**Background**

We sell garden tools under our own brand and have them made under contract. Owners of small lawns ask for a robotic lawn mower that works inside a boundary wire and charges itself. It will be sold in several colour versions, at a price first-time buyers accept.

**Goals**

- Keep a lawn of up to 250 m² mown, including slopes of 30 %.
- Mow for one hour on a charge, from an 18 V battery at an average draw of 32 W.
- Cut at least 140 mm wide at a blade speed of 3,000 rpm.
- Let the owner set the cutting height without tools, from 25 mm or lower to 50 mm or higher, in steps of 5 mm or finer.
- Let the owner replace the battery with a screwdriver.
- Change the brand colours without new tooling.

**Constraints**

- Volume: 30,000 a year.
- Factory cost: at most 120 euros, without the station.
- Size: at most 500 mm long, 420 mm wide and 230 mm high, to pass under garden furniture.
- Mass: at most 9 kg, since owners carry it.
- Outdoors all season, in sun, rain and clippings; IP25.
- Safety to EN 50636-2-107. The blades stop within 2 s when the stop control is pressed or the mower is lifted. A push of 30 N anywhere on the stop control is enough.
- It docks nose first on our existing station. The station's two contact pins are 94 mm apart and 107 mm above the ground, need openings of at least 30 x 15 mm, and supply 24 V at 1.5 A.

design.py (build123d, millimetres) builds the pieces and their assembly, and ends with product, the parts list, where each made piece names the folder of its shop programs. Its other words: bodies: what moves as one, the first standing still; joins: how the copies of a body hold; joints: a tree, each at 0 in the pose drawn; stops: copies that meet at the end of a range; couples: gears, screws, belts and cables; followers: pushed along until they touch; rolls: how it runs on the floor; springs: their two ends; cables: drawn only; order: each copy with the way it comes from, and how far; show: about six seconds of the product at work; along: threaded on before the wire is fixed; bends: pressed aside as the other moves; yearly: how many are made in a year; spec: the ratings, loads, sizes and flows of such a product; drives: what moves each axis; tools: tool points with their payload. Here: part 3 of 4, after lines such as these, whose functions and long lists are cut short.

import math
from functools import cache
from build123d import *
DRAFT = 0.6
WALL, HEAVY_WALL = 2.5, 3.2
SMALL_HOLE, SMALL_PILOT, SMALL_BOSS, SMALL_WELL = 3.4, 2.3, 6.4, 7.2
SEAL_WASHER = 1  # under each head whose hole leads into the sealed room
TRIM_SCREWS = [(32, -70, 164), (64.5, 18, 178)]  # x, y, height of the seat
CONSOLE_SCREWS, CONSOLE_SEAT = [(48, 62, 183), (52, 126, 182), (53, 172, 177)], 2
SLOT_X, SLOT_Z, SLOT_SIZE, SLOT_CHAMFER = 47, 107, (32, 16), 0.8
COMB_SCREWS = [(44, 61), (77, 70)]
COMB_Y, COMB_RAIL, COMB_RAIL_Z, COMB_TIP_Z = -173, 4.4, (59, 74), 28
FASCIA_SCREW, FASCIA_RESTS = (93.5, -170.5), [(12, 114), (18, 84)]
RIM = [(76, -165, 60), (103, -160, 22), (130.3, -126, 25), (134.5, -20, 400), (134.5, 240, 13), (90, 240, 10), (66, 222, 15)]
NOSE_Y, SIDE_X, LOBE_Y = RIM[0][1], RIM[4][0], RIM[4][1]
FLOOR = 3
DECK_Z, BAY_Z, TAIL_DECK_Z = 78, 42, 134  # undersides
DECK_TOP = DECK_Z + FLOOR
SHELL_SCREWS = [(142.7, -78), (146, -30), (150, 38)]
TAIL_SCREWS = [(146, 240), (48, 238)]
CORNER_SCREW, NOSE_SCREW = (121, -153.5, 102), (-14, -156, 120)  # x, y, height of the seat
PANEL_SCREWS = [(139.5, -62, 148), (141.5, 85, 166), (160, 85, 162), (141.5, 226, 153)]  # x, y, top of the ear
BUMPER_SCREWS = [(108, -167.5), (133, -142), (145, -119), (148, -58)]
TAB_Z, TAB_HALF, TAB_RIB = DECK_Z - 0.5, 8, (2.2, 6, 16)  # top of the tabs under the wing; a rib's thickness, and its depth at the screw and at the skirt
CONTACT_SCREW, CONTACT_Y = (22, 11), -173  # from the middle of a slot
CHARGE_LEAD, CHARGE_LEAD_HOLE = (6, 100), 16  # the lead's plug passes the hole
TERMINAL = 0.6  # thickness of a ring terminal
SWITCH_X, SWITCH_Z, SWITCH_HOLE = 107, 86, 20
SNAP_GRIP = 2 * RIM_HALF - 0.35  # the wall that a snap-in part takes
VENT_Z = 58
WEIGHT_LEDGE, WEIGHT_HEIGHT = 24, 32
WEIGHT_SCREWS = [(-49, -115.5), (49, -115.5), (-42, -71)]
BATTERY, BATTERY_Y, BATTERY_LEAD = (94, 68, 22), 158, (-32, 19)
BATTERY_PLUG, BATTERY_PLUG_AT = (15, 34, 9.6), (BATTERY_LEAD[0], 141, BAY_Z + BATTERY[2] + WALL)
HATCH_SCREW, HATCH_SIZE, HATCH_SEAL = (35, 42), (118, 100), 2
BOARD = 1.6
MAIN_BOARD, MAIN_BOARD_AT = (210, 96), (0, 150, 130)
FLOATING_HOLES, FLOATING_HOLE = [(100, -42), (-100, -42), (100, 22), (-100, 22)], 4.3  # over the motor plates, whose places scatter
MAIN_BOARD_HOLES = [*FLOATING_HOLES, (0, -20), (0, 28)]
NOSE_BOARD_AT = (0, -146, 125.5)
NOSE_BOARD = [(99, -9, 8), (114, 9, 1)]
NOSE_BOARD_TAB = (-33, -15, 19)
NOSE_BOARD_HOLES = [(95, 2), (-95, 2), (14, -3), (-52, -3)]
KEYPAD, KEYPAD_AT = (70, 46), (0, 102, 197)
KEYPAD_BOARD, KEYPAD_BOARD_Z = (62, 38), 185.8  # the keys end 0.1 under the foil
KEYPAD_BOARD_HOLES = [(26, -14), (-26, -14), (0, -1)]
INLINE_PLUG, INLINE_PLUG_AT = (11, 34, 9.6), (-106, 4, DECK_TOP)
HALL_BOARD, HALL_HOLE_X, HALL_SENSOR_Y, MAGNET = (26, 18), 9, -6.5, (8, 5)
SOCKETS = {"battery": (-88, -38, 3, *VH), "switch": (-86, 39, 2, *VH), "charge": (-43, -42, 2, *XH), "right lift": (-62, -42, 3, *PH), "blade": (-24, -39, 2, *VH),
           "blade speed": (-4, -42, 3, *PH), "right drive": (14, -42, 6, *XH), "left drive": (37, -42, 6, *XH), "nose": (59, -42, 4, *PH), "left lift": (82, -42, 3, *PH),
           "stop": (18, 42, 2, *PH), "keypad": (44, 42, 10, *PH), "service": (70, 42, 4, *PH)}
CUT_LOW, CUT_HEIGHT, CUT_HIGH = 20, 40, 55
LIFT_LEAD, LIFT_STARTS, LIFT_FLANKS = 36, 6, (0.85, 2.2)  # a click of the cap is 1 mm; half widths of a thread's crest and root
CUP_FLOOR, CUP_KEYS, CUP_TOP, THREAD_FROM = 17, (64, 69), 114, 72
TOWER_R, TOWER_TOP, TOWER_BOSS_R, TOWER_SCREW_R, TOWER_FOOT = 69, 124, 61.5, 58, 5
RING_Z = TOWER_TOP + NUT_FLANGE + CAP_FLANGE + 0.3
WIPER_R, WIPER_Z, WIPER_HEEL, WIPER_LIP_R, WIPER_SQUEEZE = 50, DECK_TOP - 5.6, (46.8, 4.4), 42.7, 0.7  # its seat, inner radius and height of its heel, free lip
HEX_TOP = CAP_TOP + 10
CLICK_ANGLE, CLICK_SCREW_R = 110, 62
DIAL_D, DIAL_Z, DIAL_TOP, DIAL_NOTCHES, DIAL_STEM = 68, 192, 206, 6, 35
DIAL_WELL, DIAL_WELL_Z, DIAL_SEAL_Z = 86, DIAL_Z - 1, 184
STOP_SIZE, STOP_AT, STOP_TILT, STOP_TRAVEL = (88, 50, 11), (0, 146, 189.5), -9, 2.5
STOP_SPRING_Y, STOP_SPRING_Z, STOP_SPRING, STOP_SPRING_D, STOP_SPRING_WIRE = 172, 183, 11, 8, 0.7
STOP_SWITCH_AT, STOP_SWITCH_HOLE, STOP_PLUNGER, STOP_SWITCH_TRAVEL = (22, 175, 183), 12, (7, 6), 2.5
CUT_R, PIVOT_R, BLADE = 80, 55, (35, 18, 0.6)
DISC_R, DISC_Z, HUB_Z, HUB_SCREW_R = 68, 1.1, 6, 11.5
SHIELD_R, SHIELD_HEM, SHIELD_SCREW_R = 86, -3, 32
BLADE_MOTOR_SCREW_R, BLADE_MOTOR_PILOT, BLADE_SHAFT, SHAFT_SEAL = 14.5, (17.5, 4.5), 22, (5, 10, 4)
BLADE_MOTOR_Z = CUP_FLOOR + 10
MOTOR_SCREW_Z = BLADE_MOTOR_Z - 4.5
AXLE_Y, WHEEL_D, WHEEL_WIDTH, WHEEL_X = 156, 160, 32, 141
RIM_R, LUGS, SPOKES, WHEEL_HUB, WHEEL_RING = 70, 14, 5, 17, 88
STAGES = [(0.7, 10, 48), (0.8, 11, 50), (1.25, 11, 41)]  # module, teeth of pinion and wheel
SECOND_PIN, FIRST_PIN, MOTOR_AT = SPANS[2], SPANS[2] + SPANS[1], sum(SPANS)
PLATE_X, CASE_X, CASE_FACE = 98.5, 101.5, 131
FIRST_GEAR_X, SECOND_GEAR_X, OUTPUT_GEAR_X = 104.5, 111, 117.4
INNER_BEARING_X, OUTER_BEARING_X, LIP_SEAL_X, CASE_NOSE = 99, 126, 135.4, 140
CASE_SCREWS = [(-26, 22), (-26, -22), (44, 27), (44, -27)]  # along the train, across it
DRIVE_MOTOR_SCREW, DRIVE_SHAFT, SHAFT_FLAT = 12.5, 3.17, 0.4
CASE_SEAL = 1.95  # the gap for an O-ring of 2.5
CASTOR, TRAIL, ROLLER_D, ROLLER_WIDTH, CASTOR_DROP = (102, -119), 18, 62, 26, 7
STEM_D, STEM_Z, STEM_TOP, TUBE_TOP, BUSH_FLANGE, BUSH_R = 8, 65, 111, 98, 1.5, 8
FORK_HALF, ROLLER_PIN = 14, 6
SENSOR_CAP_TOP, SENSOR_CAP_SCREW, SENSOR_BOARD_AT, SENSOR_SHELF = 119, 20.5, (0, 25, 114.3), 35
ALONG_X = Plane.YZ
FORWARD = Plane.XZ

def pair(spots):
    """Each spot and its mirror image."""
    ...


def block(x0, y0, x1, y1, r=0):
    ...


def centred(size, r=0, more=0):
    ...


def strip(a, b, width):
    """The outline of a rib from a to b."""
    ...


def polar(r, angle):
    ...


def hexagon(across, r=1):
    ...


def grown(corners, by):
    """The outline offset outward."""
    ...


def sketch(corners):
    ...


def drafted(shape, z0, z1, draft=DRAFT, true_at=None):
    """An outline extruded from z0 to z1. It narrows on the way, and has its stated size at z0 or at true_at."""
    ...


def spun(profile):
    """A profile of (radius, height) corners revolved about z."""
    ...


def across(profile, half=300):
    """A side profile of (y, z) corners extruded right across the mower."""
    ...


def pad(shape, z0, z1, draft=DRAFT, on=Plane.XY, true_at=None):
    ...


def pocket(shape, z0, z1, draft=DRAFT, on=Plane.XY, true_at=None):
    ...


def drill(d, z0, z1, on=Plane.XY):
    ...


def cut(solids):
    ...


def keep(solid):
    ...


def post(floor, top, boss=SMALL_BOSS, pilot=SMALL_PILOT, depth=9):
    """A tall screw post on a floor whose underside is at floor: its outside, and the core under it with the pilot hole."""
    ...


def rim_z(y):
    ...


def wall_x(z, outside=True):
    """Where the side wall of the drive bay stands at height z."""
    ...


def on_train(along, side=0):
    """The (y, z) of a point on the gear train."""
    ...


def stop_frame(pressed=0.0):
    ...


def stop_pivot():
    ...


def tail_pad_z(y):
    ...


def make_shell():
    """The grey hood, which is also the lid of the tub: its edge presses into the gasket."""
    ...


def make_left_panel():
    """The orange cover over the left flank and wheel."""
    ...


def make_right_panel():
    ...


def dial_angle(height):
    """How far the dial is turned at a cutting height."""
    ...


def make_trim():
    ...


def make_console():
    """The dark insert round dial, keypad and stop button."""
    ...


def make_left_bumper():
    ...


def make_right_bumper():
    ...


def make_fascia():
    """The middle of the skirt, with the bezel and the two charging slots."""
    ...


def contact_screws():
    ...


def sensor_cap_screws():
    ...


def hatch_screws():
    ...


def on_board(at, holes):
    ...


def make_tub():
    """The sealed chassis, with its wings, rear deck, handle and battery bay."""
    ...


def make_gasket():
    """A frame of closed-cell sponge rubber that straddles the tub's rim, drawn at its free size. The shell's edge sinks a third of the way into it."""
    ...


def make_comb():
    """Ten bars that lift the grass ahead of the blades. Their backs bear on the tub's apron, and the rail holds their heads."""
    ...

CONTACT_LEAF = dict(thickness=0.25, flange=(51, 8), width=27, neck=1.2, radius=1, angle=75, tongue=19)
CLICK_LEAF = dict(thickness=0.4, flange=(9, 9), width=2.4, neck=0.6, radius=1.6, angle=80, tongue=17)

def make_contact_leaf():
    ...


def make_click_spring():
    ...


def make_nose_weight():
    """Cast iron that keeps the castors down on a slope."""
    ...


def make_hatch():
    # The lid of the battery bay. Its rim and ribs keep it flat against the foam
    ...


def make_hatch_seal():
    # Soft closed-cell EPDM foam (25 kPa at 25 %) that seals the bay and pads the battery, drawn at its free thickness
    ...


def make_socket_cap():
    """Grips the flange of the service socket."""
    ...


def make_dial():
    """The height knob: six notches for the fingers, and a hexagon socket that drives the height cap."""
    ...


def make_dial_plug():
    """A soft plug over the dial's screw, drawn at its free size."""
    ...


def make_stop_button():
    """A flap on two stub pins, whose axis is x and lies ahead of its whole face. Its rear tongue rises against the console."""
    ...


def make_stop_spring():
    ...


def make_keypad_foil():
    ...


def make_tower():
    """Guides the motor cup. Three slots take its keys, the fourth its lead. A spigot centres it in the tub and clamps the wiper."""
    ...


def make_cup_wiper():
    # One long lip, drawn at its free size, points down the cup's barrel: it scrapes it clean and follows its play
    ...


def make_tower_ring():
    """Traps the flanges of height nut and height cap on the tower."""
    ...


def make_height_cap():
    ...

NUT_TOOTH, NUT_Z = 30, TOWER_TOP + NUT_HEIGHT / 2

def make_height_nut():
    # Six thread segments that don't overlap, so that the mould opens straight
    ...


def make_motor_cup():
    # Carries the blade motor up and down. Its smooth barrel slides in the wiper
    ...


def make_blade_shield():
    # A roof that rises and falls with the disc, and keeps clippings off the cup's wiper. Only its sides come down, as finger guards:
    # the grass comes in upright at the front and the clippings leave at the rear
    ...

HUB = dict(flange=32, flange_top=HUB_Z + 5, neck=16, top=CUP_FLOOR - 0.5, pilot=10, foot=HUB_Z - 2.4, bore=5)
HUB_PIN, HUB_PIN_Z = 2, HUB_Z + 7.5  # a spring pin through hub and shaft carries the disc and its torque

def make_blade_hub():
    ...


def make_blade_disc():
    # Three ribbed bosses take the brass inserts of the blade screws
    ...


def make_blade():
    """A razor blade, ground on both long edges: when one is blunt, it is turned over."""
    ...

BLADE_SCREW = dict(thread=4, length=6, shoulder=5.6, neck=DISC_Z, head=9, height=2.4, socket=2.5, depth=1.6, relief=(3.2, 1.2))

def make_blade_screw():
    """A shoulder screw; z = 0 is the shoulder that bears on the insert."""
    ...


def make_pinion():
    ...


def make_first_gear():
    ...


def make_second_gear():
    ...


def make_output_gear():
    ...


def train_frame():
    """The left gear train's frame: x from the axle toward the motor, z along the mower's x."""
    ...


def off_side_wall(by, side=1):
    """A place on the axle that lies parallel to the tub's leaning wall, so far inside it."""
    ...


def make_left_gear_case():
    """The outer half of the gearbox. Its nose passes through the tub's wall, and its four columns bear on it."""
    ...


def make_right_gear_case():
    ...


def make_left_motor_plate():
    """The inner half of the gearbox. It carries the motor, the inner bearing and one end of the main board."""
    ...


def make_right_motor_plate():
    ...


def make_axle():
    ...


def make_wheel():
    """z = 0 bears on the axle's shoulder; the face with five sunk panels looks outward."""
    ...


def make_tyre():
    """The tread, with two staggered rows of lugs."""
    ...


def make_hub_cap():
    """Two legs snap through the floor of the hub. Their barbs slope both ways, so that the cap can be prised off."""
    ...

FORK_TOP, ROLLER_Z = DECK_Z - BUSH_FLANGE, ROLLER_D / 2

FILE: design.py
def fork_pin_hole():
    return ALONG_X * Pos(TRAIL, ROLLER_Z) * drafted(ROLLER_PIN + 0.1, -FORK_HALF - 6, FORK_HALF + 6, 0)


def make_castor_fork():
    crown = STEM_Z + 3
    leg = [(-10.8, crown), (-11, STEM_Z), (TRAIL - 6, ROLLER_Z - 8, 7), (TRAIL + 7.5, ROLLER_Z - 8, 7), (TRAIL + 10, STEM_Z), (TRAIL + 9.8, crown)]
    with BuildPart() as fork:
        pad(block(-FORK_HALF - 3.6, -12, FORK_HALF + 3.6, TRAIL + 11), STEM_Z, crown, 2)
        pad(block(-FORK_HALF - 3.6, -12, FORK_HALF + 3.6, TRAIL + 11), STEM_Z, ROLLER_Z - 9)
        pocket(block(-FORK_HALF, -20, FORK_HALF, 40), STEM_Z, ROLLER_Z - 10, -DRAFT, true_at=ROLLER_Z + 14)
        keep(across(leg, 30))
        pad(13.6, crown - 1, FORK_TOP)
        with PolarLocations(0, 3, 0, 270):
            pad([(0, crown - 1), (14, crown - 1), (14, crown + 0.5), (6, FORK_TOP - 2), (0, FORK_TOP - 2)], -0.9, 0.9, 0, on=FORWARD)
        drill(STEM_D - 0.08, STEM_Z - 1, FORK_TOP + 1)
        pocket(STEM_D - 0.08, STEM_Z + 7.5, FORK_TOP + 1, -DRAFT)
        cut(fork_pin_hole())
    return fork.part


def make_castor_roller():
    half, r = ROLLER_WIDTH / 2, ROLLER_D / 2
    side = [(ROLLER_PIN / 2 + 0.25, half + 0.6), (5.6, half + 0.6), (5.9, 1.3), (r - 3, 1.3), (r - 2.9, 4), (r - 4.2 + 1.5, half - 4), (r - 2.6, half), (r - 1.2, half), (r - 0.3, half - 5, 20)]
    with BuildPart() as roller:
        revolve(Plane.XZ * sketch([*side, (r, 0), *[(p[0], -p[1], *p[2:]) for p in reversed(side)], (ROLLER_PIN / 2 + 0.1, 0)]))
    return roller.part


def headed_pin(d, length, head, groove_at, groove):
    """A pin that stands on its head's bearing face at z = 0, with a groove for an E-clip."""
    with BuildPart() as pin:
        revolve(Plane.XZ * sketch([(0, -head[1]), (head[0] / 2 - 0.4, -head[1]), (head[0] / 2, -head[1] + 0.4), (head[0] / 2, 0), (d / 2, 0), (d / 2, length - 0.5), (d / 2 - 0.5, length), (0, length)]))
        cut(spun(block(groove / 2, groove_at, d, groove_at + clip_groove(groove))))
    return pin.part


def clip_groove(groove):
    return E_CLIPS[groove][1] + 0.05


E_CLIPS = {5: (11, 0.7), 7: (14, 0.9)}  # DIN 6799: outside and thickness, by the groove's diameter
STEM = dict(d=STEM_D, length=STEM_TOP - STEM_Z, head=(12, 2.4), groove_at=TUBE_TOP + BUSH_FLANGE + CASTOR_DROP - STEM_Z, groove=7)
ROLLER_AXLE = dict(d=ROLLER_PIN, length=2 * FORK_HALF + 10, head=(10, 1.8), groove_at=2 * FORK_HALF + 7, groove=5)


def make_castor_stem():
    return headed_pin(**STEM)


def make_roller_pin():
    return headed_pin(**ROLLER_AXLE)


def make_castor_bush():
    # Its flange takes the fork's thrust. It is longer than the castor's drop, so fork and clip keep it in
    bore = STEM_D / 2 + 0.12
    with BuildPart() as bush:
        revolve(Plane.XZ * sketch([(bore + 0.3, -BUSH_FLANGE), (BUSH_R, -BUSH_FLANGE), (BUSH_R, 0), (6.05, 0), (6.05, 6.4), (5.7, 9.4), (bore + 0.15, 9.4), (bore, 6.5), (bore, -BUSH_FLANGE + 0.3)]))
    return bush.part


def make_sensor_cap():
    """Seals the top of a castor's stem, and carries the board that watches its magnet."""
    flange = DECK_TOP + WALL
    bx, by, bz = SENSOR_BOARD_AT
    ear = (SENSOR_CAP_SCREW, 0)
    outside, holes = post(DECK_TOP, bz, SMALL_BOSS - 0.6)
    with BuildPart() as cap:
        pad(38, DECK_TOP, flange + 1.4)
        add([drafted([(x, y, 4) for x, y, _ in grown(strip(ear, (-ear[0], -ear[1]), 1), 4)], DECK_TOP, flange), drafted(block(-14.5, 10, 14.5, SENSOR_SHELF, 3), DECK_TOP, flange - 0.2)])
        pad(31, flange, SENSOR_CAP_TOP)
        with Locations(*pair([(6.5, 1)])):
            pad(centred((1.2, 18)), SENSOR_CAP_TOP - 1, SENSOR_CAP_TOP + 1)
        with Locations((0, -11)):
            pad(4.6, SENSOR_CAP_TOP - 1, SENSOR_CAP_TOP + 1)
            pocket(2.2, SENSOR_CAP_TOP + 2, SENSOR_CAP_TOP)
        with Locations((-HALL_HOLE_X, by + 2), (HALL_HOLE_X, by + 2)):
            add(outside)
            cut(holes)
        pocket(26.6, DECK_TOP - 1, SENSOR_CAP_TOP - 2.2)
        drill(33, DECK_TOP - 1, DECK_TOP + 1.5)  # O-ring rebate
        with Locations(ear, (-ear[0], -ear[1])):
            pocket(SMALL_HOLE, DECK_TOP - 1, flange + 1, -DRAFT)
            pocket(SMALL_WELL - 0.8, flange, flange + 3, -DRAFT)
    return cap.part


# ---------------------------------------------------------------- boards, bare

def nose_board_outline():
    (x0, x1, y), edge = NOSE_BOARD_TAB, NOSE_BOARD[1][1]
    front, boss = NOSE_BOARD[0][1], NOSE_SCREW[0]
    notch = [(boss - 5, front, 0.5), (boss - 5, front + 3.5, 2), (boss + 5, front + 3.5, 2), (boss + 5, front, 0.5)]
    return [*NOSE_BOARD, (x1, edge, 1), (x1, y, 1), (x0, y, 1), (x0, edge, 1), *[(-x, y, r) for x, y, r in reversed(NOSE_BOARD)], *notch]


BOARDS = {"main": (centred(MAIN_BOARD, 3), MAIN_BOARD_HOLES), "nose": (nose_board_outline(), NOSE_BOARD_HOLES),
          "keypad": (centred(KEYPAD_BOARD, 3), KEYPAD_BOARD_HOLES), "hall": (centred(HALL_BOARD, 1), [(-HALL_HOLE_X, 2), (HALL_HOLE_X, 2)])}
BOARD_HOLE = 3.2


def board_hole(spot):
    return FLOATING_HOLE if spot in FLOATING_HOLES else BOARD_HOLE


def bare_board(name):
    corners, holes = BOARDS[name]
    with BuildPart() as board:
        extrude(sketch(corners), BOARD)
        for spot in holes:
            with Locations(spot):
                Hole(board_hole(spot) / 2)
    return board.part


def make_main_board():
    return bare_board("main")


def make_nose_board():
    return bare_board("nose")


def make_keypad_board():
    return bare_board("keypad")


def make_hall_board():
    return bare_board("hall")


# ---------------------------------------------------------------- bought parts

def turned(profile):
    with BuildPart() as part:
        revolve(Plane.XZ * sketch(profile))
    return part.part


def ring(bore, outside, width):
    return turned(block(bore / 2, 0, outside / 2, width))


def pan_screw(d, length, head, height, point):
    """A pan head screw with a cross recess."""
    with BuildPart() as screw:
        revolve(Plane.XZ * sketch([(0, -length), (point[0] / 2, -length), (d / 2, point[1] - length), (d / 2, 0), (head / 2, 0), (head / 2, 0.55 * height), (0.33 * head, height), (0, height)]))
        with PolarLocations(0, 2, 0, 180):
            pocket(centred((0.55 * head, 0.12 * head)), 0.45 * height, height + 1, 0)
    return screw.part


def tapping_screw(d, length):
    return pan_screw(d, length, 1.9 * d, 0.83 * d, (0.2 * d, 0.8 * d))


def o_ring(bore, cord):
    with BuildPart() as seal:
        Torus((bore + cord) / 2, cord / 2)
    return seal.part


def e_clip(groove):
    outside, thickness = E_CLIPS[groove]
    with BuildPart() as clip:
        add(ring(groove, outside, thickness))
        pocket([(0, -0.4 * groove), (outside, -0.6 * groove), (outside, 0.6 * groove), (0, 0.4 * groove)], -1, 1, 0)
    return clip.part


def make_wheel_nut():
    with BuildPart() as nut:
        pad(hexagon(13, 0), 0, 6.8, 0)
        pad(12.2, 6.8, 9.2, 20)
        Hole(4)
    return nut.part


def motor_case(d, length, armature, pilot, tail_length, shaft, screw, screw_r):
    """A can motor with its encoder at the tail; the face is at z = 0 and the shaft points up."""
    with BuildPart() as motor:
        revolve(Plane.XZ * sketch([(0, -length - tail_length), (d / 2 - 3, -length - tail_length), (d / 2 - 3, -length - tail_length + 1.6), (7, -length - tail_length + 1.6), (7, -length),
                                   (d / 2, -length, 1), (d / 2, 0, 1), (pilot[0] / 2, 0), (pilot[0] / 2, pilot[1]), (0, pilot[1])]))
        drill(shaft + 0.1, -length + 2, pilot[1] + 1)
        drill(armature + 1, -length + 5, -6)
        with PolarLocations(screw_r, 2, 90):
            drill(screw, -5, 1)
    return motor.part


def motor_rotor(length, armature, shaft, stick_out, flat=0, pin_at=0):
    """Shaft, wound armature and commutator. The shaft has a flat or a cross hole."""
    with BuildPart() as rotor:
        revolve(Plane.XZ * sketch([(0, 2.1 - length), (shaft / 2, 2.1 - length), (shaft / 2, 7 - length), (5, 7 - length), (5, 15 - length), (armature / 2, 17 - length),
                                   (armature / 2, -8), (shaft / 2, -7), (shaft / 2, stick_out), (0, stick_out)]))
        if flat:
            pocket(block(-shaft, shaft / 2 - SHAFT_FLAT, shaft, shaft), stick_out - flat, stick_out + 1, 0)
        else:
            with Locations((0, 0, pin_at)):
                drill(HUB_PIN, -shaft, shaft, on=FORWARD)
    return rotor.part


def make_battery():
    with BuildPart() as pack:
        Box(*BATTERY, align=(Align.CENTER, Align.CENTER, Align.MIN))
        fillet(pack.edges().filter_by(Axis.Y), 6)
    return pack.part


def inline_plug(width, length, height):
    with BuildPart() as plug:
        pad(centred((width, length), 0.8), 0, height, 0)
        pad(block(-2, -9, 2, 5), height, height + 2.4, 0)  # the latch
    return plug.part


def snap_in(hole, depth, front):
    """A round panel part that snaps into a wall; z = 0 is the wall's outside."""
    grip = SNAP_GRIP
    return turned([(0, -depth), (hole / 2 - 0.4, -depth), (hole / 2 - 0.05, -grip - 2.5), (hole / 2 + 0.35, -grip), (hole / 2 - 0.05, -grip), (hole / 2 - 0.05, 0), *front])


def make_service_socket():
    with BuildPart() as socket:
        add(snap_in(SWITCH_HOLE, 20, [(12.5, 0), (12.5, 4), (0, 4)]))
        pocket([(-4.25, -3.9), (4.25, -3.9), (4.25, 2.4), (2.75, 3.9), (-2.75, 3.9), (-4.25, 2.4)], -5, 5, 0)  # USB B
    return socket.part


def make_stop_switch():
    with BuildPart() as switch:
        add(snap_in(STOP_SWITCH_HOLE, 14, [(8, 0), (8, 1.5), (7, 2.5), (0, 2.5)]))
        drill(STOP_PLUNGER[0] + 0.1, -STOP_SWITCH_TRAVEL - 2, 3)
    return switch.part


def make_grommet():
    r = CHARGE_LEAD_HOLE / 2
    return turned([(2.5, -3.3), (r + 0.6, -3.3), (r + 1.4, -1.8), (r, -1.8), (r, 1.8), (r + 2, 1.8), (r + 2, 3.3), (2.5, 3.3)])


def make_ring_terminal():
    """The eye lies round the origin, and the crimped barrel along x."""
    with BuildPart() as terminal:
        pad(6, 0, TERMINAL, 0)
        pad(block(0, -1.5, 6, 1.5), 0, TERMINAL, 0)
        with Locations((0, 0, 1.5)):
            pad(3, 4.5, 9, 0, on=ALONG_X)
        Hole(1.6)
    return terminal.part


def lip_seal(shaft, outside, width):
    """The lip is drawn at its free size, inside the shaft."""
    r = shaft / 2
    return turned([(r + 0.3, 0), (outside / 2, 0), (outside / 2, width), (r + 0.3, width), (r - 0.2, width / 2)])


# ---------------------------------------------------------------- assembly

def at(x, y, z, way=(0, 0, 1)):
    """A place whose z axis points that way."""
    return Location(Plane((x, y, z), z_dir=way))


UP, DOWN, FRONT, REAR = (0, 0, 1), (0, 0, -1), (0, -1, 0), (0, 1, 0)
OFF_REAR_WALL = (0, *polar(1, -DRAFT))
SIDES = (1, -1)
TRAINS = [train_frame().location, train_frame().location * Rot(180, 0, 0)]
CUTTER = Pos(0, 0, CUT_HEIGHT)
CASTORS = [Pos(x, y) for x, y in pair([CASTOR])]
PIVOTS = [CUTTER * Rot(0, 0, 30 + 120 * k) * Pos(PIVOT_R, 0) for k in range(3)]
HALL_BOARDS = [castor * Pos(*SENSOR_BOARD_AT) for castor in CASTORS]
LEAF_FACE = CONTACT_Y - CONTACT_LEAF["thickness"]
# A ring terminal lies under the inner screw of each contact, and points inward
TERMINALS = [Location(Plane((s * (SLOT_X - CONTACT_SCREW[0]), LEAF_FACE, SLOT_Z + up * CONTACT_SCREW[1]), x_dir=(-s * dx, 0, -up * dz), z_dir=FRONT))
             for s in SIDES for up, (dx, dz) in ((1, polar(1, 60)), (-1, polar(1, 20)))]
CLICK = Rot(0, 0, CLICK_ANGLE) * Pos(CLICK_SCREW_R, 0, RING_Z + 10) * Rot(0, 0, 90)
ROLLER_PIN_X = FORK_HALF + 3.32
HATCH_Z = BAY_Z - HATCH_SEAL


def on_rear_wall(x, z, y=LOBE_Y):
    return Location((x, y + wall_x(z) - SIDE_X, z), (-90 - DRAFT, 0, 0))


def circle_of(r, count, start, z, way=UP):
    return [at(*polar(r, start + 360 * k / count), z, way) for k in range(count)]


# Faces on which the heads of screws or their washers bear
SHELL_SEATS = [at(x, y, z - FLOOR, DOWN) for x, y, z in [(x, y, rim_z(y) - 8) for x, y in pair(SHELL_SCREWS)] + [(x, y, tail_pad_z(y)) for x, y in pair(TAIL_SCREWS)] + pair([CORNER_SCREW])]
NOSE_SEAT, ON_SEAL = at(*NOSE_SCREW[:2], NOSE_SCREW[2] - FLOOR, DOWN), Pos(0, 0, SEAL_WASHER)
CONSOLE_SEATS = [at(x, y, z - CONSOLE_SEAT, DOWN) for x, y, z in pair(TRIM_SCREWS + CONSOLE_SCREWS)]
MOTOR_SEATS = [CUTTER * place for place in circle_of(BLADE_MOTOR_SCREW_R, 2, 0, MOTOR_SCREW_Z, DOWN)]
DISC_SEATS = [CUTTER * place for place in circle_of(HUB_SCREW_R, 3, 30, HUB_Z - WALL, DOWN)]
DRIVE_SEATS = [at(s * (wall_x(on_train(*spot)[1]) + 0.02), *on_train(*spot), (s, 0, 0)) for s in SIDES for spot in CASE_SCREWS]


if __name__ == "__main__":
    long_screw, small_screw, short_screw = tapping_screw(3.9, 13), tapping_screw(2.9, 9.5), tapping_screw(2.9, 6.5)
    flange_screw, terminal = small_screw + turned(block(0, 0, 3.75, 0.7)), make_ring_terminal()
    big_seal, small_seal = ring(4.1, 7.2, SEAL_WASHER), ring(3.05, 6.35, SEAL_WASHER)
    m3_screw = pan_screw(3, 6, 5.6, 2.4, (2.3, 0.36))
    inner_ring, outer_ring, magnet = ring(12, 17.1, 8), ring(17.6, 28, 8), turned(block(0, 0, MAGNET[0] / 2, MAGNET[1]))
    contact, hall_board, bush, dowel = make_contact_leaf(), make_hall_board(), make_castor_bush(), turned([(0, 0), (1.7, 0), (2, 0.6), (2, 29.4), (1.7, 30), (0, 30)])
    drive_motor, drive_rotor = motor_case(37, 57, 23, (13, 3), 7, DRIVE_SHAFT, 3, DRIVE_MOTOR_SCREW), motor_rotor(57, 23, DRIVE_SHAFT, 11.5, 8.5)
    pinion, first_gear, second_gear, output_gear, axle = make_pinion(), make_first_gear(), make_second_gear(), make_output_gear(), make_axle()
    fork, roller, stem, roller_pin, sensor_cap = make_castor_fork(), make_castor_roller(), make_castor_stem(), make_roller_pin(), make_sensor_cap()
    blade, blade_screw, hub_cap = make_blade(), make_blade_screw(), make_hub_cap()
    assembly = Compound(children=[
        Location() * make_tub(),  # Tub-1
        Location() * make_gasket(),  # Gasket-1
        Location() * make_shell(),  # Shell-1
        *[place * long_screw for place in (*SHELL_SEATS, NOSE_SEAT * ON_SEAL)],  # Shell screw
        *[place * big_seal for place in (NOSE_SEAT, *MOTOR_SEATS, *DRIVE_SEATS)],  # Sealing washer
        Location() * make_left_panel(),  # Left side panel-1
        Location() * make_right_panel(),  # Right side panel-1
        *[at(x, y, z - WALL, DOWN) * small_screw for x, y, z in pair(PANEL_SCREWS)],  # Panel screw
        Location() * make_trim(),  # Trim-1
        Location() * make_console(),  # Console-1
        *[place * small_seal for place in CONSOLE_SEATS],  # Console washer
        *[place * ON_SEAL * small_screw for place in CONSOLE_SEATS],  # Console screw
        stop_frame() * make_stop_button(),  # Stop button-1
        Pos(*STOP_SWITCH_AT) * make_stop_switch(),  # Stop switch-1
        Pos(*STOP_SWITCH_AT) * turned(block(0, -1.5, STOP_PLUNGER[0] / 2, STOP_PLUNGER[1])),  # Stop plunger-1
        Pos(0, STOP_SPRING_Y, STOP_SPRING_Z) * make_stop_spring(),  # Stop spring-1
        Pos(*KEYPAD_AT) * make_keypad_foil(),  # Keypad foil-1
        Pos(*KEYPAD_AT[:2], KEYPAD_BOARD_Z) * make_keypad_board(),  # Keypad board-1
        *[at(x, y, KEYPAD_BOARD_Z, DOWN) * small_screw for x, y in on_board(KEYPAD_AT, KEYPAD_BOARD_HOLES)],  # Keypad screw
        Location() * make_dial(),  # Dial-1
        Pos(0, 0, DIAL_TOP - 0.2) * make_dial_plug(),  # Dial plug-1
        at(0, 0, HEX_TOP + WALL) * long_screw,  # Dial screw-1
        Pos(0, 0, DIAL_SEAL_Z + 1.25) * o_ring(34.5, 2.5),  # Dial seal-1
        Location() * make_left_bumper(),  # Left bumper-1
        Location() * make_right_bumper(),  # Right bumper-1
        *[at(x, y, TAB_Z - WALL, DOWN) * long_screw for x, y in pair(BUMPER_SCREWS)],  # Bumper screw
        Location() * make_fascia(),  # Fascia-1
        *[at(x, y, TAB_Z - FLOOR, DOWN) * long_screw for x, y in pair([FASCIA_SCREW])],  # Fascia screw
        Location() * make_comb(),  # Comb-1
        *[at(x, COMB_Y - COMB_RAIL, z, FRONT) * long_screw for x, z in pair(COMB_SCREWS)],  # Comb screw
        *[Location(Plane((x, LEAF_FACE, SLOT_Z + s * CONTACT_SCREW[1]), x_dir=(s, 0, 0), z_dir=REAR)) * contact for x in (SLOT_X, -SLOT_X) for s in SIDES],  # Charging contact
        *[place * terminal for place in TERMINALS],  # Ring terminal
        *[at(x, LEAF_FACE - TERMINAL * (abs(x) < SLOT_X), z, FRONT) * short_screw for x, z in contact_screws()],  # Contact screw
        at(CHARGE_LEAD[0], NOSE_Y, CHARGE_LEAD[1], FRONT) * make_grommet(),  # Grommet-1
        Pos(*INLINE_PLUG_AT) * inline_plug(*INLINE_PLUG),  # Inline plug-1
        Pos(0, 0, DECK_TOP) * make_nose_weight(),  # Nose weight-1
        *[Pos(x, y, DECK_TOP + WEIGHT_LEDGE) * ring(4.3, 16, 1.2) for x, y in WEIGHT_SCREWS],  # Weight washer
        *[at(x, y, DECK_TOP + WEIGHT_LEDGE + 1.2) * long_screw for x, y in WEIGHT_SCREWS],  # Weight screw
        on_rear_wall(-SWITCH_X, SWITCH_Z) * snap_in(SWITCH_HOLE, 22, [(14.5, 0), (14.5, 3), (12.5, 4), (11.5, 9, 3), (0, 9.6)]),  # Main switch-1
        on_rear_wall(SWITCH_X, SWITCH_Z) * make_service_socket(),  # Service socket-1
        on_rear_wall(SWITCH_X, SWITCH_Z) * make_socket_cap(),  # Socket cap-1
        on_rear_wall(0, VENT_Z, RIM[-1][1]) * snap_in(6, 7, [(6, 0), (6, 3.5, 1), (0, 3.5)]),  # Vent-1
        Pos(0, BATTERY_Y, BAY_Z) * make_battery(),  # Battery-1
        Pos(*BATTERY_PLUG_AT) * inline_plug(*BATTERY_PLUG),  # Battery plug-1
        Pos(0, BATTERY_Y, HATCH_Z) * make_hatch(),  # Battery hatch-1
        Pos(0, BATTERY_Y, HATCH_Z) * make_hatch_seal(),  # Hatch seal-1
        *[at(x, y, HATCH_Z - FLOOR, DOWN) * long_screw for x, y in hatch_screws()],  # Hatch screw
        Pos(*MAIN_BOARD_AT) * make_main_board(),  # Main board-1
        *[at(x, y, MAIN_BOARD_AT[2] + BOARD) * small_screw for x, y in on_board(MAIN_BOARD_AT, MAIN_BOARD_HOLES[4:])],  # Main board screw

        *[at(x, y, MAIN_BOARD_AT[2] + BOARD) * flange_screw for x, y in on_board(MAIN_BOARD_AT, FLOATING_HOLES)],  # Board flange screw
        Pos(*NOSE_BOARD_AT) * make_nose_board(),  # Boundary sensor board-1
        *[at(x, y, NOSE_BOARD_AT[2] + BOARD) * small_screw for x, y in on_board(NOSE_BOARD_AT, NOSE_BOARD_HOLES)],  # Nose board screw
        *[place * hall_board for place in HALL_BOARDS],  # Hall board
        *[place * at(x, y, BOARD) * small_screw for place in HALL_BOARDS for x, y in BOARDS["hall"][1]],  # Hall board screw
        # Height unit and cutter
        Location() * make_tower(),  # Tower-1
        *[place * long_screw for place in circle_of(TOWER_SCREW_R, 4, 22.5, DECK_TOP + TOWER_FOOT)],  # Tower screw
        Pos(0, 0, WIPER_Z) * make_cup_wiper(),  # Cup seal-1
        Location() * make_tower_ring(),  # Tower ring-1
        *[place * long_screw for place in circle_of(TOWER_BOSS_R, 4, 45, RING_Z + WALL)],  # Ring screw
        CLICK * make_click_spring(),  # Click spring-1
        CLICK * Pos(0, 0, CLICK_LEAF["thickness"]) * small_screw,  # Click screw-1
        Location() * make_height_cap(),  # Height cap-1
        Location() * make_height_nut(),  # Height nut-1
        CUTTER * make_motor_cup(),  # Motor cup-1
        CUTTER * Location((0, 0, BLADE_MOTOR_Z), (180, 0, 0)) * Rot(0, 0, 90) * motor_case(42, 66, 27, BLADE_MOTOR_PILOT, 6, HUB["bore"], 4, BLADE_MOTOR_SCREW_R),  # Blade motor-1
        CUTTER * Location((0, 0, BLADE_MOTOR_Z), (180, 0, 0)) * motor_rotor(66, 27, HUB["bore"], BLADE_SHAFT, pin_at=BLADE_MOTOR_Z - HUB_PIN_Z),  # Blade rotor-1
        CUTTER * Pos(0, 0, CUP_FLOOR + 0.3) * lip_seal(*SHAFT_SEAL),  # Motor seal-1
        *[place * ON_SEAL * pan_screw(4, 10, 8, 3.1, (3.1, 0.48)) for place in MOTOR_SEATS],  # Blade motor screw
        CUTTER * make_blade_shield(),  # Blade shield-1
        *[CUTTER * place * long_screw for place in circle_of(SHIELD_SCREW_R, 3, 30, CUP_FLOOR - 2.2, DOWN)],  # Shield screw
        CUTTER * make_blade_hub(),  # Blade hub-1
        CUTTER * at(0, HUB["neck"] / 2, HUB_PIN_Z, FRONT) * ring(1.2, HUB_PIN, HUB["neck"]),  # Hub pin-1
        CUTTER * make_blade_disc(),  # Blade disc-1
        *[place * ring(4.3, 9, 0.8) for place in DISC_SEATS],  # Disc washer
        *[place * Pos(0, 0, 0.8) * pan_screw(4, 8, 8, 3.1, (3.1, 0.48)) for place in DISC_SEATS],  # Disc screw
        *[pivot * at(0, 0, DISC_Z, DOWN) * turned(block(2, -6, 2.5, 0)) for pivot in PIVOTS],  # Blade insert
        *[pivot * blade for pivot in PIVOTS],  # Blade
        *[pivot * at(0, 0, DISC_Z, DOWN) * blade_screw for pivot in PIVOTS],  # Blade screw
        # Drives: the left one is copy 1
        TRAINS[0] * make_left_gear_case(),  # Left gear case-1
        TRAINS[0] * make_right_gear_case(),  # Right gear case-1
        Location() * make_left_motor_plate(),  # Left motor plate-1
        Location() * make_right_motor_plate(),  # Right motor plate-1
        *[at(s * PLATE_X, *on_train(*spot), (-s, 0, 0)) * long_screw for s in SIDES for spot in CASE_SCREWS],  # Gearbox screw
        *[place * ON_SEAL * long_screw for place in DRIVE_SEATS],  # Drive screw
        *[train * Pos(MOTOR_AT, 0, PLATE_X) * drive_motor for train in TRAINS],  # Drive motor
        *[train * Pos(MOTOR_AT, 0, PLATE_X) * drive_rotor for train in TRAINS],  # Drive rotor
        *[train * Pos(MOTOR_AT, s * DRIVE_MOTOR_SCREW, CASE_X) * m3_screw for train in TRAINS for s in SIDES],  # Drive motor screw
        *[train * Pos(MOTOR_AT, 0, FIRST_GEAR_X - 0.5) * pinion for train in TRAINS],  # Pinion
        *[train * Pos(FIRST_PIN, 0, FIRST_GEAR_X) * first_gear for train in TRAINS],  # First gear
        *[train * Pos(SECOND_PIN, 0, SECOND_GEAR_X) * second_gear for train in TRAINS],  # Second gear
        *[train * Pos(0, 0, OUTPUT_GEAR_X) * output_gear for train in TRAINS],  # Output gear
        *[train * Pos(along, 0, PLATE_X + 1) * dowel for train in TRAINS for along in (FIRST_PIN, SECOND_PIN)],  # Gear dowel
        *[train * axle for train in TRAINS],  # Axle
        *[train * Pos(0, 0, x) * inner_ring for train in TRAINS for x in (INNER_BEARING_X, OUTER_BEARING_X)],  # Bearing inner ring
        *[train * Pos(0, 0, x) * outer_ring for train in TRAINS for x in (INNER_BEARING_X, OUTER_BEARING_X)],  # Bearing outer ring
        *[train * Pos(0, 0, LIP_SEAL_X) * lip_seal(12, 22, 4) for train in TRAINS],  # Lip seal
        *[off_side_wall(CASE_SEAL / 2, s) * o_ring(34, 2.5) for s in SIDES],  # Case seal
        *[train * Pos(0, 0, WHEEL_X) * make_wheel() for train in TRAINS],  # Wheel
        *[train * Pos(0, 0, WHEEL_X) * make_tyre() for train in TRAINS],  # Tyre
        *[train * Pos(0, 0, WHEEL_X + WHEEL_HUB) * ring(8.4, 16, 1.6) for train in TRAINS],  # Wheel washer
        *[train * Pos(0, 0, WHEEL_X + WHEEL_HUB + 1.6) * make_wheel_nut() for train in TRAINS],  # Wheel nut
        *[train * Pos(0, 0, WHEEL_X + WHEEL_WIDTH - 1) * hub_cap for train in TRAINS],  # Hub cap
        # Castors
        *[castor * fork for castor in CASTORS],  # Castor fork
        *[castor * at(0, TRAIL, ROLLER_Z, (1, 0, 0)) * roller for castor in CASTORS],  # Castor roller
        *[castor * at(-ROLLER_PIN_X, TRAIL, ROLLER_Z, (1, 0, 0)) * roller_pin for castor in CASTORS],  # Roller pin
        *[castor * at(ROLLER_AXLE["groove_at"] - ROLLER_PIN_X + 0.02, TRAIL, ROLLER_Z, (1, 0, 0)) * e_clip(ROLLER_AXLE["groove"]) for castor in CASTORS],  # Roller clip
        *[castor * Pos(0, 0, STEM_Z) * stem for castor in CASTORS],  # Castor stem
        *[castor * Pos(0, 0, STEM_Z + STEM["groove_at"]) * e_clip(STEM["groove"]) for castor in CASTORS],  # Stem clip
        *[castor * Pos(0, 0, STEM_TOP) * magnet for castor in CASTORS],  # Lift magnet
        *[castor * at(0, 0, z, way) * bush for castor in CASTORS for z, way in ((DECK_Z, UP), (TUBE_TOP, DOWN))],  # Castor bush
        *[castor * sensor_cap for castor in CASTORS],  # Sensor cap
        *[castor * Pos(0, 0, DECK_TOP + 0.75) * o_ring(28, 2) for castor in CASTORS],  # Cap seal
        *[at(x, y, DECK_TOP + WALL) * small_screw for x, y in sensor_cap_screws()],  # Cap screw
    ])


# ---------------------------------------------------------------- product

def copies(name, *numbers):
    return [f"{name}-{k}" for k in numbers]


def span(name, first, last):
    return copies(name, *range(first, last + 1))


def put(names, way, travel):
    return {"put": names if isinstance(names, list) else [names], "from": list(way), "travel": travel}


def with_washers(screws, washers, way, travel):
    """Screws that are delivered with their washers captive on them, and are driven as one."""
    groups = [{"group": f"{screw} with washer", "steps": [{"put": [screw]}, put(washer, [-c for c in way], 15)]} for screw, washer in zip(screws, washers)]
    return [*groups, put([f"@{group['group']}" for group in groups], way, travel)]


def made(folder, material, finish, **more):
    return {"folder": folder, "material": material, "finish": finish, **more}


def tapped(d, pitch, r):
    return [{"male": False, "d": d, "pitch": pitch, "from": [0, s * r, 0], "to": [0, s * r, -5]} for s in SIDES]


BLACK, GREY, ORANGE, WHITE = "#1c1d1f plastic", "#565b63 plastic", "#ff8c1a plastic", "#eeeae0 plastic"
DRIVE_MOTOR = "brushed DC motor 555, 18 V 10 W 2900 rpm, with Hall encoder and suppression capacitors"
BLADE_MOTOR = "brushed DC motor 775, 18 V 50 W 3000 rpm, with ball bearings, cross-drilled 5 x 22 shaft, Hall speed encoder and suppression capacitors"
STOP_SWITCH = "sealed snap-in plunger switch 12 mm, normally closed with direct opening, 24 V 1 A, IP67"
NAMES = {1: "left", 2: "right"}
PIECES = {
    "Tub": made("tub", "PP-GF30", BLACK), "Gasket": made("gasket", "foam", "#e8ecec rubber"), "Shell": made("shell", "ASA", GREY),
    "Left side panel": made("left_panel", "ASA", ORANGE), "Right side panel": made("right_panel", "ASA", ORANGE),
    "Trim": made("trim", "ASA", "#dfe2e5 paint"), "Console": made("console", "ASA", "#3c3f45 plastic"),
    "Stop button": made("stop_button", "ASA", "#e0322c plastic"), "Stop spring": made("stop_spring", "stainless steel 304", "stainless steel"),
    "Keypad foil": made("keypad_foil", "PET", "#26282c plastic"), "Dial": made("dial", "ASA", "#26282c plastic"), "Dial plug": made("dial_plug", "TPE", "#26282c plastic"),
    "Left bumper": made("left_bumper", "PP", BLACK), "Right bumper": made("right_bumper", "PP", BLACK), "Fascia": made("fascia", "ASA", BLACK), "Comb": made("comb", "PP-GF30", BLACK),
    "Charging contact": made("contact_leaf", "phosphor bronze", "gold", flexible=True), "Nose weight": made("nose_weight", "cast iron", "dark grey paint"),
    "Socket cap": made("socket_cap", "TPE", BLACK), "Battery hatch": made("hatch", "PP-GF30", BLACK), "Hatch seal": made("hatch_seal", "foam", "black rubber"),
    "Main board": made("main_board", "FR4", "green"), "Boundary sensor board": made("nose_board", "FR4", "green"),
    "Keypad board": made("keypad_board", "FR4", "green"), "Hall board": made("hall_board", "FR4", "green"),
    "Tower": made("tower", "PA6-GF30", BLACK), "Tower ring": made("tower_ring", "PA6-GF30", BLACK), "Click spring": made("click_spring", "stainless spring steel 301", "stainless steel", flexible=True),
    "Height cap": made("height_cap", "acetal (POM)", BLACK), "Height nut": made("height_nut", "acetal (POM)", BLACK), "Motor cup": made("motor_cup", "PA6-GF30", BLACK),
    "Cup seal": made("cup_wiper", "rubber NBR", "black rubber"), "Blade shield": made("blade_shield", "PP", BLACK), "Blade disc": made("blade_disc", "PA6-GF30", BLACK), "Blade": made("blade", "stainless steel 420", "stainless steel"),
    "Blade hub": made("blade_hub", "aluminium 6061-T6", "aluminium"),
    "Blade screw": made("blade_screw", "stainless steel 304", "stainless steel", threads=[{"male": True, "d": 4, "pitch": 0.7, "from": [0, 0, -BLADE_SCREW["relief"][1]], "to": [0, 0, -BLADE_SCREW["length"]]}]),
    "Left gear case": made("left_gear_case", "PA6-GF30", BLACK), "Right gear case": made("right_gear_case", "PA6-GF30", BLACK),
    "Left motor plate": made("left_motor_plate", "PA6-GF30", BLACK), "Right motor plate": made("right_motor_plate", "PA6-GF30", BLACK),
    "Pinion": made("pinion", "brass C360", "brass"), "First gear": made("first_gear", "acetal (POM)", WHITE), "Second gear": made("second_gear", "acetal (POM)", WHITE),
    "Output gear": made("output_gear", "steel C45", "steel"), "Axle": made("axle", "stainless steel 303", "stainless steel"),
    "Wheel": made("wheel", "PP-GF30", BLACK), "Tyre": made("tyre", "TPE", "#2b2d30 rubber"), "Hub cap": made("hub_cap", "ASA", "#9a9da2 plastic"),
    "Castor fork": made("castor_fork", "PA6-GF30", BLACK), "Castor roller": made("castor_roller", "PP", BLACK), "Castor bush": made("castor_bush", "acetal (POM)", WHITE),
    "Castor stem": made("castor_stem", "stainless steel 304", "stainless steel"), "Roller pin": made("roller_pin", "stainless steel 304", "stainless steel"),
    "Sensor cap": made("sensor_cap", "ABS", BLACK),
    "Drive motor": {"bought": DRIVE_MOTOR, "material": "steel", "finish": "zinc steel", "grams": 170, "threads": tapped(3, 0.5, DRIVE_MOTOR_SCREW)},
    "Drive rotor": {"bought": DRIVE_MOTOR, "material": "steel", "finish": "steel", "grams": 80},
    "Blade motor": {"bought": BLADE_MOTOR, "material": "steel", "finish": "zinc steel", "grams": 250, "threads": tapped(4, 0.7, BLADE_MOTOR_SCREW_R)},
    "Blade rotor": {"bought": BLADE_MOTOR, "material": "steel", "finish": "steel", "grams": 135},
    "Battery": {"bought": "lithium-ion battery pack 5S1P 18650, 18 V 2.0 Ah (20 V max), with protection board and thermistor", "material": "PVC", "finish": "#6f86d6 plastic", "grams": 300},
    "Main switch": {"bought": "sealed snap-in push-on push-off switch 20 mm, 24 V 10 A, IP65", "material": "PA6", "finish": "#d8282f plastic", "grams": 14},
    "Stop switch": {"bought": STOP_SWITCH, "material": "PA6", "finish": BLACK, "grams": 4}, "Stop plunger": {"bought": STOP_SWITCH, "material": "PA6", "finish": BLACK, "grams": 0.5},
    "Service socket": {"bought": "sealed snap-in USB B panel socket 20 mm", "material": "PA6", "finish": BLACK, "grams": 10},
    "Inline plug": {"bought": "latching inline plug and socket, 2 pole, 4.2 mm pitch, 9 A", "material": "PA6", "finish": WHITE, "grams": 4},
    "Battery plug": {"bought": "latching inline plug and socket, 3 pole, 4.2 mm pitch, 9 A", "material": "PA6", "finish": WHITE, "grams": 5},
    "Vent": {"bought": "snap-in breather vent 6 mm with PTFE membrane", "material": "PA6", "finish": BLACK, "grams": 1},
    "Grommet": {"bought": "cable grommet 5 x 16", "material": "rubber EPDM", "finish": "black rubber", "grams": 2},
    "Ring terminal": {"bought": "tinned crimp ring terminal M3, 0.5 to 1 mm2", "material": "copper", "finish": "tin", "grams": 0.4},
    "Motor seal": {"bought": "radial shaft seal 5 x 10 x 4", "material": "rubber NBR", "finish": "black rubber", "grams": 0.5},
    "Hub pin": {"bought": "slotted spring pin ISO 8752 2 x 16", "material": "stainless spring steel 301", "finish": "stainless steel", "grams": 0.25},
    "Board flange screw": {"bought": "thread-forming screw 2.9 x 9.5 with a 7.5 flange", "material": "steel", "finish": "zinc steel", "grams": 0.8,
                           "threads": [{"male": True, "d": 2.9, "pitch": -1.1, "from": [0, 0, 0], "to": [0, 0, -9.5]}]},
    "Lip seal": {"bought": "radial shaft seal 12 x 22 x 4", "material": "rubber NBR", "finish": "black rubber", "grams": 3},
    "Weight washer": {"bought": "large washer 4.3 x 16 x 1.2", "material": "steel", "finish": "zinc steel", "grams": 2},
    "Sealing washer": {"bought": "bonded sealing washer M4, 4.1 x 7.2 x 1, with NBR lip", "material": "stainless steel 304", "finish": "stainless steel", "grams": 0.2},
    "Console washer": {"bought": "bonded sealing washer M3, 3.05 x 6.35 x 1, with NBR lip", "material": "stainless steel 304", "finish": "stainless steel", "grams": 0.2},
    "Dial seal": {"bought": "ORING 34.5x2.5", "material": "silicone"},  # 50 Shore A, greased
    "Case seal": {"bought": "ORING 34x2.5", "material": "silicone"},  # 50 Shore A: soft, so that it does not bow the tub's wall
    "Roller clip": {"bought": "DIN6799 5", "finish": "stainless steel"}, "Stem clip": {"bought": "DIN6799 7", "finish": "stainless steel"},
    **{name: {"bought": size} for size, names in {
        "TAPPING 3.9x13": ["Shell screw", "Dial screw", "Bumper screw", "Fascia screw", "Weight screw", "Hatch screw", "Ring screw", "Shield screw", "Gearbox screw", "Drive screw", "Comb screw", "Tower screw"],
        "TAPPING 2.9x9.5": ["Panel screw", "Console screw", "Main board screw", "Click screw", "Cap screw", "Keypad screw", "Nose board screw", "Hall board screw"], "TAPPING 2.9x6.5": ["Contact screw"],
        # These three, and the blade screws, go in with thread-locker, which is not listed as a join
        "ISO7045 M3x6": ["Drive motor screw"], "ISO7045 M4x10": ["Blade motor screw"], "ISO7045 M4x8": ["Disc screw"],
        "ISO7089 M4": ["Disc washer"], "INSERT M4x6": ["Blade insert"],
        "ISO2338 4x30": ["Gear dowel"], "BEARING 6001-2RS": ["Bearing inner ring", "Bearing outer ring"], "ISO7089 M8": ["Wheel washer"], "ISO7040 M8": ["Wheel nut"],
        "MAGNET 8x5": ["Lift magnet"], "ORING 28x2": ["Cap seal"]}.items() for name in names}}

BODIES = {"frame": ["Tub-1"], "dial": ["Dial-1", "Dial plug-1", "Dial screw-1", "Height cap-1", "Height nut-1"], "stop button": ["Stop button-1"], "stop plunger": ["Stop plunger-1"], "socket cap": ["Socket cap-1"],
          "cutter": ["Motor cup-1", "Blade motor-1", "Motor seal-1", "Blade shield-1", *span("Sealing washer", 2, 3), *span("Blade motor screw", 1, 2), *span("Shield screw", 1, 3)],
          "disc": ["Blade rotor-1", "Blade hub-1", "Hub pin-1", "Blade disc-1", *span("Disc washer", 1, 3), *span("Disc screw", 1, 3), *span("Blade insert", 1, 3), *span("Blade screw", 1, 3)],
          **{f"blade {k}": [f"Blade-{k}"] for k in (1, 2, 3)}}
JOINS = [["Gasket-1", "Tub-1", "press"], ["Keypad foil-1", "Shell-1", "glue"], ["Stop switch-1", "Shell-1", "snap"], ["Dial plug-1", "Dial-1", "press"],
         ["Motor seal-1", "Motor cup-1", "press"], ["Hub pin-1", "Blade hub-1", "press"], ["Hub pin-1", "Blade rotor-1", "press"],
         ["Height nut-1", "Height cap-1", "press"], ["Main switch-1", "Tub-1", "snap"], ["Service socket-1", "Tub-1", "snap"], ["Vent-1", "Tub-1", "snap"],
         *[[f"Blade insert-{k}", "Blade disc-1", "press"] for k in (1, 2, 3)]]  # the knurled inserts are melted in with a hot tip
DIAL_RANGE = [dial_angle(CUT_HIGH), dial_angle(CUT_LOW)]
JOINTS = [{"name": "height dial", "type": "hinge", "on": "frame", "moves": "dial", "at": [0, 0, TOWER_TOP], "axis": UP, "range": DIAL_RANGE, "holds_by": ["Click spring-1", "Height cap-1"]},
          {"name": "cutting height", "type": "slide", "on": "frame", "moves": "cutter", "at": [0, 0, DECK_TOP], "axis": UP, "range": [CUT_LOW - CUT_HEIGHT, CUT_HIGH - CUT_HEIGHT]},
          {"name": "blade disc", "type": "hinge", "on": "cutter", "moves": "disc", "at": [0, 0, CUT_HEIGHT + CUP_FLOOR], "axis": UP},
          *[{"name": f"blade pivot {k}", "type": "hinge", "on": "disc", "moves": f"blade {k}", "at": list(pivot.position), "axis": UP, "slack": True} for k, pivot in enumerate(PIVOTS, 1)],
          {"name": "socket cap", "type": "slide", "on": "frame", "moves": "socket cap", "at": list(on_rear_wall(SWITCH_X, SWITCH_Z).position), "axis": OFF_REAR_WALL, "range": [0, 15], "loose": True},
          {"name": "stop", "type": "hinge", "on": "frame", "moves": "stop button", "at": stop_pivot(), "axis": [1, 0, 0], "range": [-STOP_TRAVEL, 0]},
          {"name": "stop plunger", "type": "slide", "on": "frame", "moves": "stop plunger", "at": STOP_SWITCH_AT, "axis": UP, "range": [-STOP_SWITCH_TRAVEL, 0]}]
STOPS = [{"joint": "cutting height", "at": CUT_LOW - CUT_HEIGHT, "between": ["Motor cup-1", "Tower-1"]}, {"joint": "cutting height", "at": CUT_HIGH - CUT_HEIGHT, "between": ["Motor cup-1", "Height nut-1"]},
         {"joint": "stop", "at": 0, "between": ["Stop button-1", "Console-1"]}, {"joint": "stop", "at": -STOP_TRAVEL, "between": ["Stop button-1", "Shell-1"]}]
COUPLES = [{"follows": "cutting height", "drive": "height dial", "ratio": -LIFT_LEAD / 360, "between": ["Motor cup-1", "Height nut-1"], "starts": LIFT_STARTS}]
# Torque in N m, speed in degrees a second. The wheels' peak is what 1 A gives through 81:1.
DRIVES = [{"joint": "blade disc", "by": ["Blade motor-1", "Blade rotor-1"], "rated": 0.1, "peak": 0.25, "speed": 18000}]
DRIVE_UNITS, CASTOR_UNITS = [], []
for k, side in NAMES.items():
    s, Side = SIDES[k - 1], side.title()
    out, inward, case, plate = (s, 0, 0), (-s, 0, 0), f"{Side} gear case-1", f"{Side} motor plate-1"
    one, two, four = lambda name: f"{name}-{k}", lambda name: span(name, 2 * k - 1, 2 * k), lambda name: span(name, 4 * k - 3, 4 * k)
    bearings = list(zip(two("Bearing inner ring"), two("Bearing outer ring")))
    BODIES |= {f"{side} wheel": [*map(one, ("Axle", "Output gear", "Wheel", "Tyre", "Wheel washer", "Wheel nut", "Hub cap")), *two("Bearing inner ring")],
               f"{side} second gear": [one("Second gear")], f"{side} first gear": [one("First gear")], f"{side} rotor": [one("Drive rotor"), one("Pinion")],
               f"{side} castor": [*map(one, ("Castor fork", "Castor stem", "Stem clip", "Lift magnet", "Roller pin", "Roller clip"))], f"{side} roller": [one("Castor roller")]}
    JOINS += [[one("Pinion"), one("Drive rotor"), "glue"], [one("Tyre"), one("Wheel"), "overmould"], [one("Hub cap"), one("Wheel"), "snap"], [one("Lip seal"), case, "press"],
              [bearings[0][1], plate, "press"], [bearings[1][0], one("Axle"), "press"], *[[pin, plate, "press"] for pin in two("Gear dowel")],
              [one("Castor stem"), one("Castor fork"), "press"], [one("Lift magnet"), one("Castor stem"), "glue"], *[[b, "Tub-1", "press"] for b in two("Castor bush")],
              [one("Stem clip"), one("Castor stem"), "snap"], [one("Roller clip"), one("Roller pin"), "snap"]]
    train = [("wheel", 0, "Output gear"), ("second gear", SECOND_PIN, "Second gear"), ("first gear", FIRST_PIN, "First gear"), ("rotor", MOTOR_AT, "Pinion")]
    JOINTS += [{"name": f"{side} {name}", "type": "hinge", "on": "frame", "moves": f"{side} {name}", "at": [s * OUTPUT_GEAR_X, *on_train(along)], "axis": [1, 0, 0]} for name, along, _ in train]
    JOINTS += [{"name": f"{side} castor", "type": "turn-slide", "on": "frame", "moves": f"{side} castor", "at": [s * CASTOR[0], CASTOR[1], DECK_Z], "axis": UP, "range": [-CASTOR_DROP, 0], "lifted": True, "holds_by": "load"},
               {"name": f"{side} roller", "type": "hinge", "on": f"{side} castor", "moves": f"{side} roller", "at": [s * CASTOR[0], CASTOR[1] + TRAIL, ROLLER_Z], "axis": [1, 0, 0]}]
    STOPS += [{"joint": f"{side} castor.slide", "at": 0, "between": [one("Castor fork"), two("Castor bush")[0]]}, {"joint": f"{side} castor.slide", "at": -CASTOR_DROP, "between": [one("Stem clip"), two("Castor bush")[1]]}]
    COUPLES += [{"follows": f"{side} {fast[0]}", "drive": f"{side} {slow[0]}", "ratio": -large / small, "between": [one(fast[2]), one(slow[2])]} for slow, fast, (_, small, large) in zip(train, train[1:], STAGES[::-1])]
    DRIVES.append({"joint": f"{side} wheel", "by": [one("Drive motor"), one("Drive rotor")], "rated": 1.4, "peak": 2.7, "speed": 215})
    DRIVE_UNITS += [
        {"group": f"{side} output", "steps": [{"put": [one("Axle")]}, put(one("Output gear"), inward, 40), put(list(bearings[1]), out, 50)]},
        {"group": f"{side} drive", "steps": [
            {"put": [plate]}, put([one("Drive motor"), one("Drive rotor")], inward, 25), put(two("Drive motor screw"), out, 15), put(one("Pinion"), out, 15), put(two("Gear dowel"), out, 15),
            put(list(bearings[0]), out, 15), put(one("First gear"), out, 30), put(one("Second gear"), out, 25), put(f"@{side} output", out, 45), put(case, out, 75), put(four("Gearbox screw"), inward, 20),
            put(one("Lip seal"), out, 40), put(one("Case seal"), out, 45)]},
        {"put": [f"@{side} drive"], "path": [[-s * 39, 0, 0], [0, 0, 120]]}, *with_washers(four("Drive screw"), span("Sealing washer", 4 * k, 4 * k + 3), out, 20),
        {"group": f"{side} wheel", "steps": [{"put": [one("Wheel")]}, put(one("Tyre"), out, 40)]},  # the tyre is not pushed on but moulded over the rim
        put(f"@{side} wheel", out, 45), *[put(one(name), out, 25) for name in ("Wheel washer", "Wheel nut", "Hub cap")]]
    CASTOR_UNITS += [
        put(two("Castor bush")[0], DOWN, 15), put(two("Castor bush")[1], UP, 15),
        {"group": f"{side} castor", "steps": [{"put": [one("Castor fork")]}, put(one("Castor stem"), DOWN, 55), put(one("Lift magnet"), UP, 10), put(one("Castor roller"), DOWN, 45),
                                              put(one("Roller pin"), (-1, 0, 0), 45), put(one("Roller clip"), DOWN, 12)]},
        put(f"@{side} castor", DOWN, 60), {"put": [one("Stem clip")], "path": [[-10, 0, 0], [0, 0, 40]]}, put(one("Cap seal"), UP, 45), put(one("Sensor cap"), UP, 50), put(two("Cap screw"), UP, 50),
        put(one("Hall board"), UP, 25), put(two("Hall board screw"), UP, 20)]

ORDER = [
    {"put": ["Tub-1"]}, *DRIVE_UNITS, put(["Main switch-1", "Service socket-1", "Vent-1"], OFF_REAR_WALL, 30), put("Socket cap-1", OFF_REAR_WALL, 15),
    put("Grommet-1", FRONT, 15), put(copies("Charging contact", 1, 3), FRONT, 30), put(copies("Charging contact", 2, 4), FRONT, 30), put(span("Ring terminal", 1, 4), FRONT, 15),
    put(span("Contact screw", 1, 8), FRONT, 15), put("Comb-1", FRONT, 20), put(span("Comb screw", 1, 4), FRONT, 15),
    put("Fascia-1", FRONT, 30), put(span("Fascia screw", 1, 2), DOWN, 45), put("Left bumper-1", (1, 0, 0), 90), put("Right bumper-1", (-1, 0, 0), 90), put(span("Bumper screw", 1, 8), DOWN, 45), *CASTOR_UNITS,
    put("Cup seal-1", UP, 60), put("Tower-1", UP, 60), put(span("Tower screw", 1, 4), UP, 60),
    {"group": "cutter", "steps": [{"put": ["Motor cup-1"]}, put("Motor seal-1", DOWN, 10), put(["Blade motor-1", "Blade rotor-1"], UP, 115),
                                  *with_washers(span("Blade motor screw", 1, 2), span("Sealing washer", 2, 3), DOWN, 20), put("Blade hub-1", DOWN, 20), put("Hub pin-1", FRONT, 18)]},
    put("@cutter", UP, 110),
    {"group": "height cap", "steps": [{"put": ["Height cap-1"]}, put("Height nut-1", DOWN, 15)]},
    {"put": ["@height cap"], "from": UP, "travel": 40, "lead": LIFT_LEAD, "at": [0, 0, NUT_Z]},
    put("Tower ring-1", UP, 65), put(span("Ring screw", 1, 4), UP, 25), put("Click spring-1", (*polar(1, CLICK_ANGLE), 0.6), 15), put("Click screw-1", UP, 25),
    put("Nose weight-1", UP, 60), *with_washers(span("Weight screw", 1, 3), span("Weight washer", 1, 3), UP, 30),
    put("Boundary sensor board-1", UP, 20), put(span("Nose board screw", 1, 4), UP, 15),
    put("Battery plug-1", UP, 85),  # one half comes with the battery, and is plugged in through the hatch
    put("Main board-1", UP, 30), put(span("Main board screw", 1, 2), UP, 25), put(span("Board flange screw", 1, 4), UP, 25), put("Inline plug-1", UP, 70), put("Gasket-1", UP, 20),
    {"group": "top", "steps": [
        {"put": ["Shell-1"]}, put("Keypad board-1", DOWN, 30), put(span("Keypad screw", 1, 3), DOWN, 25), put("Keypad foil-1", UP, 10), put(["Stop switch-1", "Stop plunger-1"], UP, 20),
        put("Dial seal-1", UP, 15), put("Stop spring-1", UP, 15), put("Stop button-1", UP, 25), put("Trim-1", UP, 30), put("Console-1", UP, 35),
        *with_washers(span("Console screw", 1, 10), span("Console washer", 1, 10), DOWN, 20),
        put(["Left side panel-1", "Right side panel-1"], UP, 90), put(span("Panel screw", 1, 8), DOWN, 40)]},
    put("@top", UP, 110), *with_washers(["Shell screw-13"], ["Sealing washer-1"], DOWN, 65), put(span("Shell screw", 1, 12), DOWN, 65),
    put("Dial-1", UP, 35), put("Dial screw-1", UP, 40), put("Dial plug-1", UP, 10),
    put("Blade shield-1", DOWN, 40), put(span("Shield screw", 1, 3), DOWN, 30),
    {"group": "disc", "steps": [{"put": ["Blade disc-1"]}, put(span("Blade insert", 1, 3), DOWN, 10), put(span("Blade", 1, 3), DOWN, 10), put(span("Blade screw", 1, 3), DOWN, 12)]},
    put("@disc", DOWN, 25), *with_washers(span("Disc screw", 1, 3), span("Disc washer", 1, 3), DOWN, 15),
    put("Battery-1", DOWN, 45), put("Hatch seal-1", DOWN, 25), put("Battery hatch-1", DOWN, 25), put(span("Hatch screw", 1, 4), DOWN, 20)]


def lead(d, colours, first, last, *points, pitch=0, on_cutter=0):
    """Cores side by side through the points. They leave the first along first, and enter the last along last."""
    points = [Vector(p) for p in points]
    ways = [Vector(first), *[(b - a).normalized() for a, b in zip(points, points[2:])], Vector(last)]
    sides = [Vector(1, 0, 0) if abs(ways[0].X) < 0.5 else Vector(0, 1, 0)]
    for way in ways[1:]:
        sides.append((sides[-1] - way * sides[-1].dot(way)).normalized())
    sides = [side * (d + 0.05) for side in sides]
    if pitch:
        sides[-1] = Vector(math.copysign(pitch, sides[-1].X), 0, 0)
    return [{"d": d, "finish": f"{colour} plastic", "through": [["cutter" if k < on_cutter else "frame", list(point + side * (n - (len(colours) - 1) / 2)), list(way)]
                                                              for k, (point, side, way) in enumerate(zip(points, sides, ways))]} for n, colour in enumerate(colours)]


def to_main_board(socket, d, colours, first, *points, **more):
    x, y, _, pitch, height = SOCKETS[socket]
    return lead(d, colours, first, DOWN, *points, Vector(MAIN_BOARD_AT) + (x, y, BOARD + height), pitch=pitch, **more)
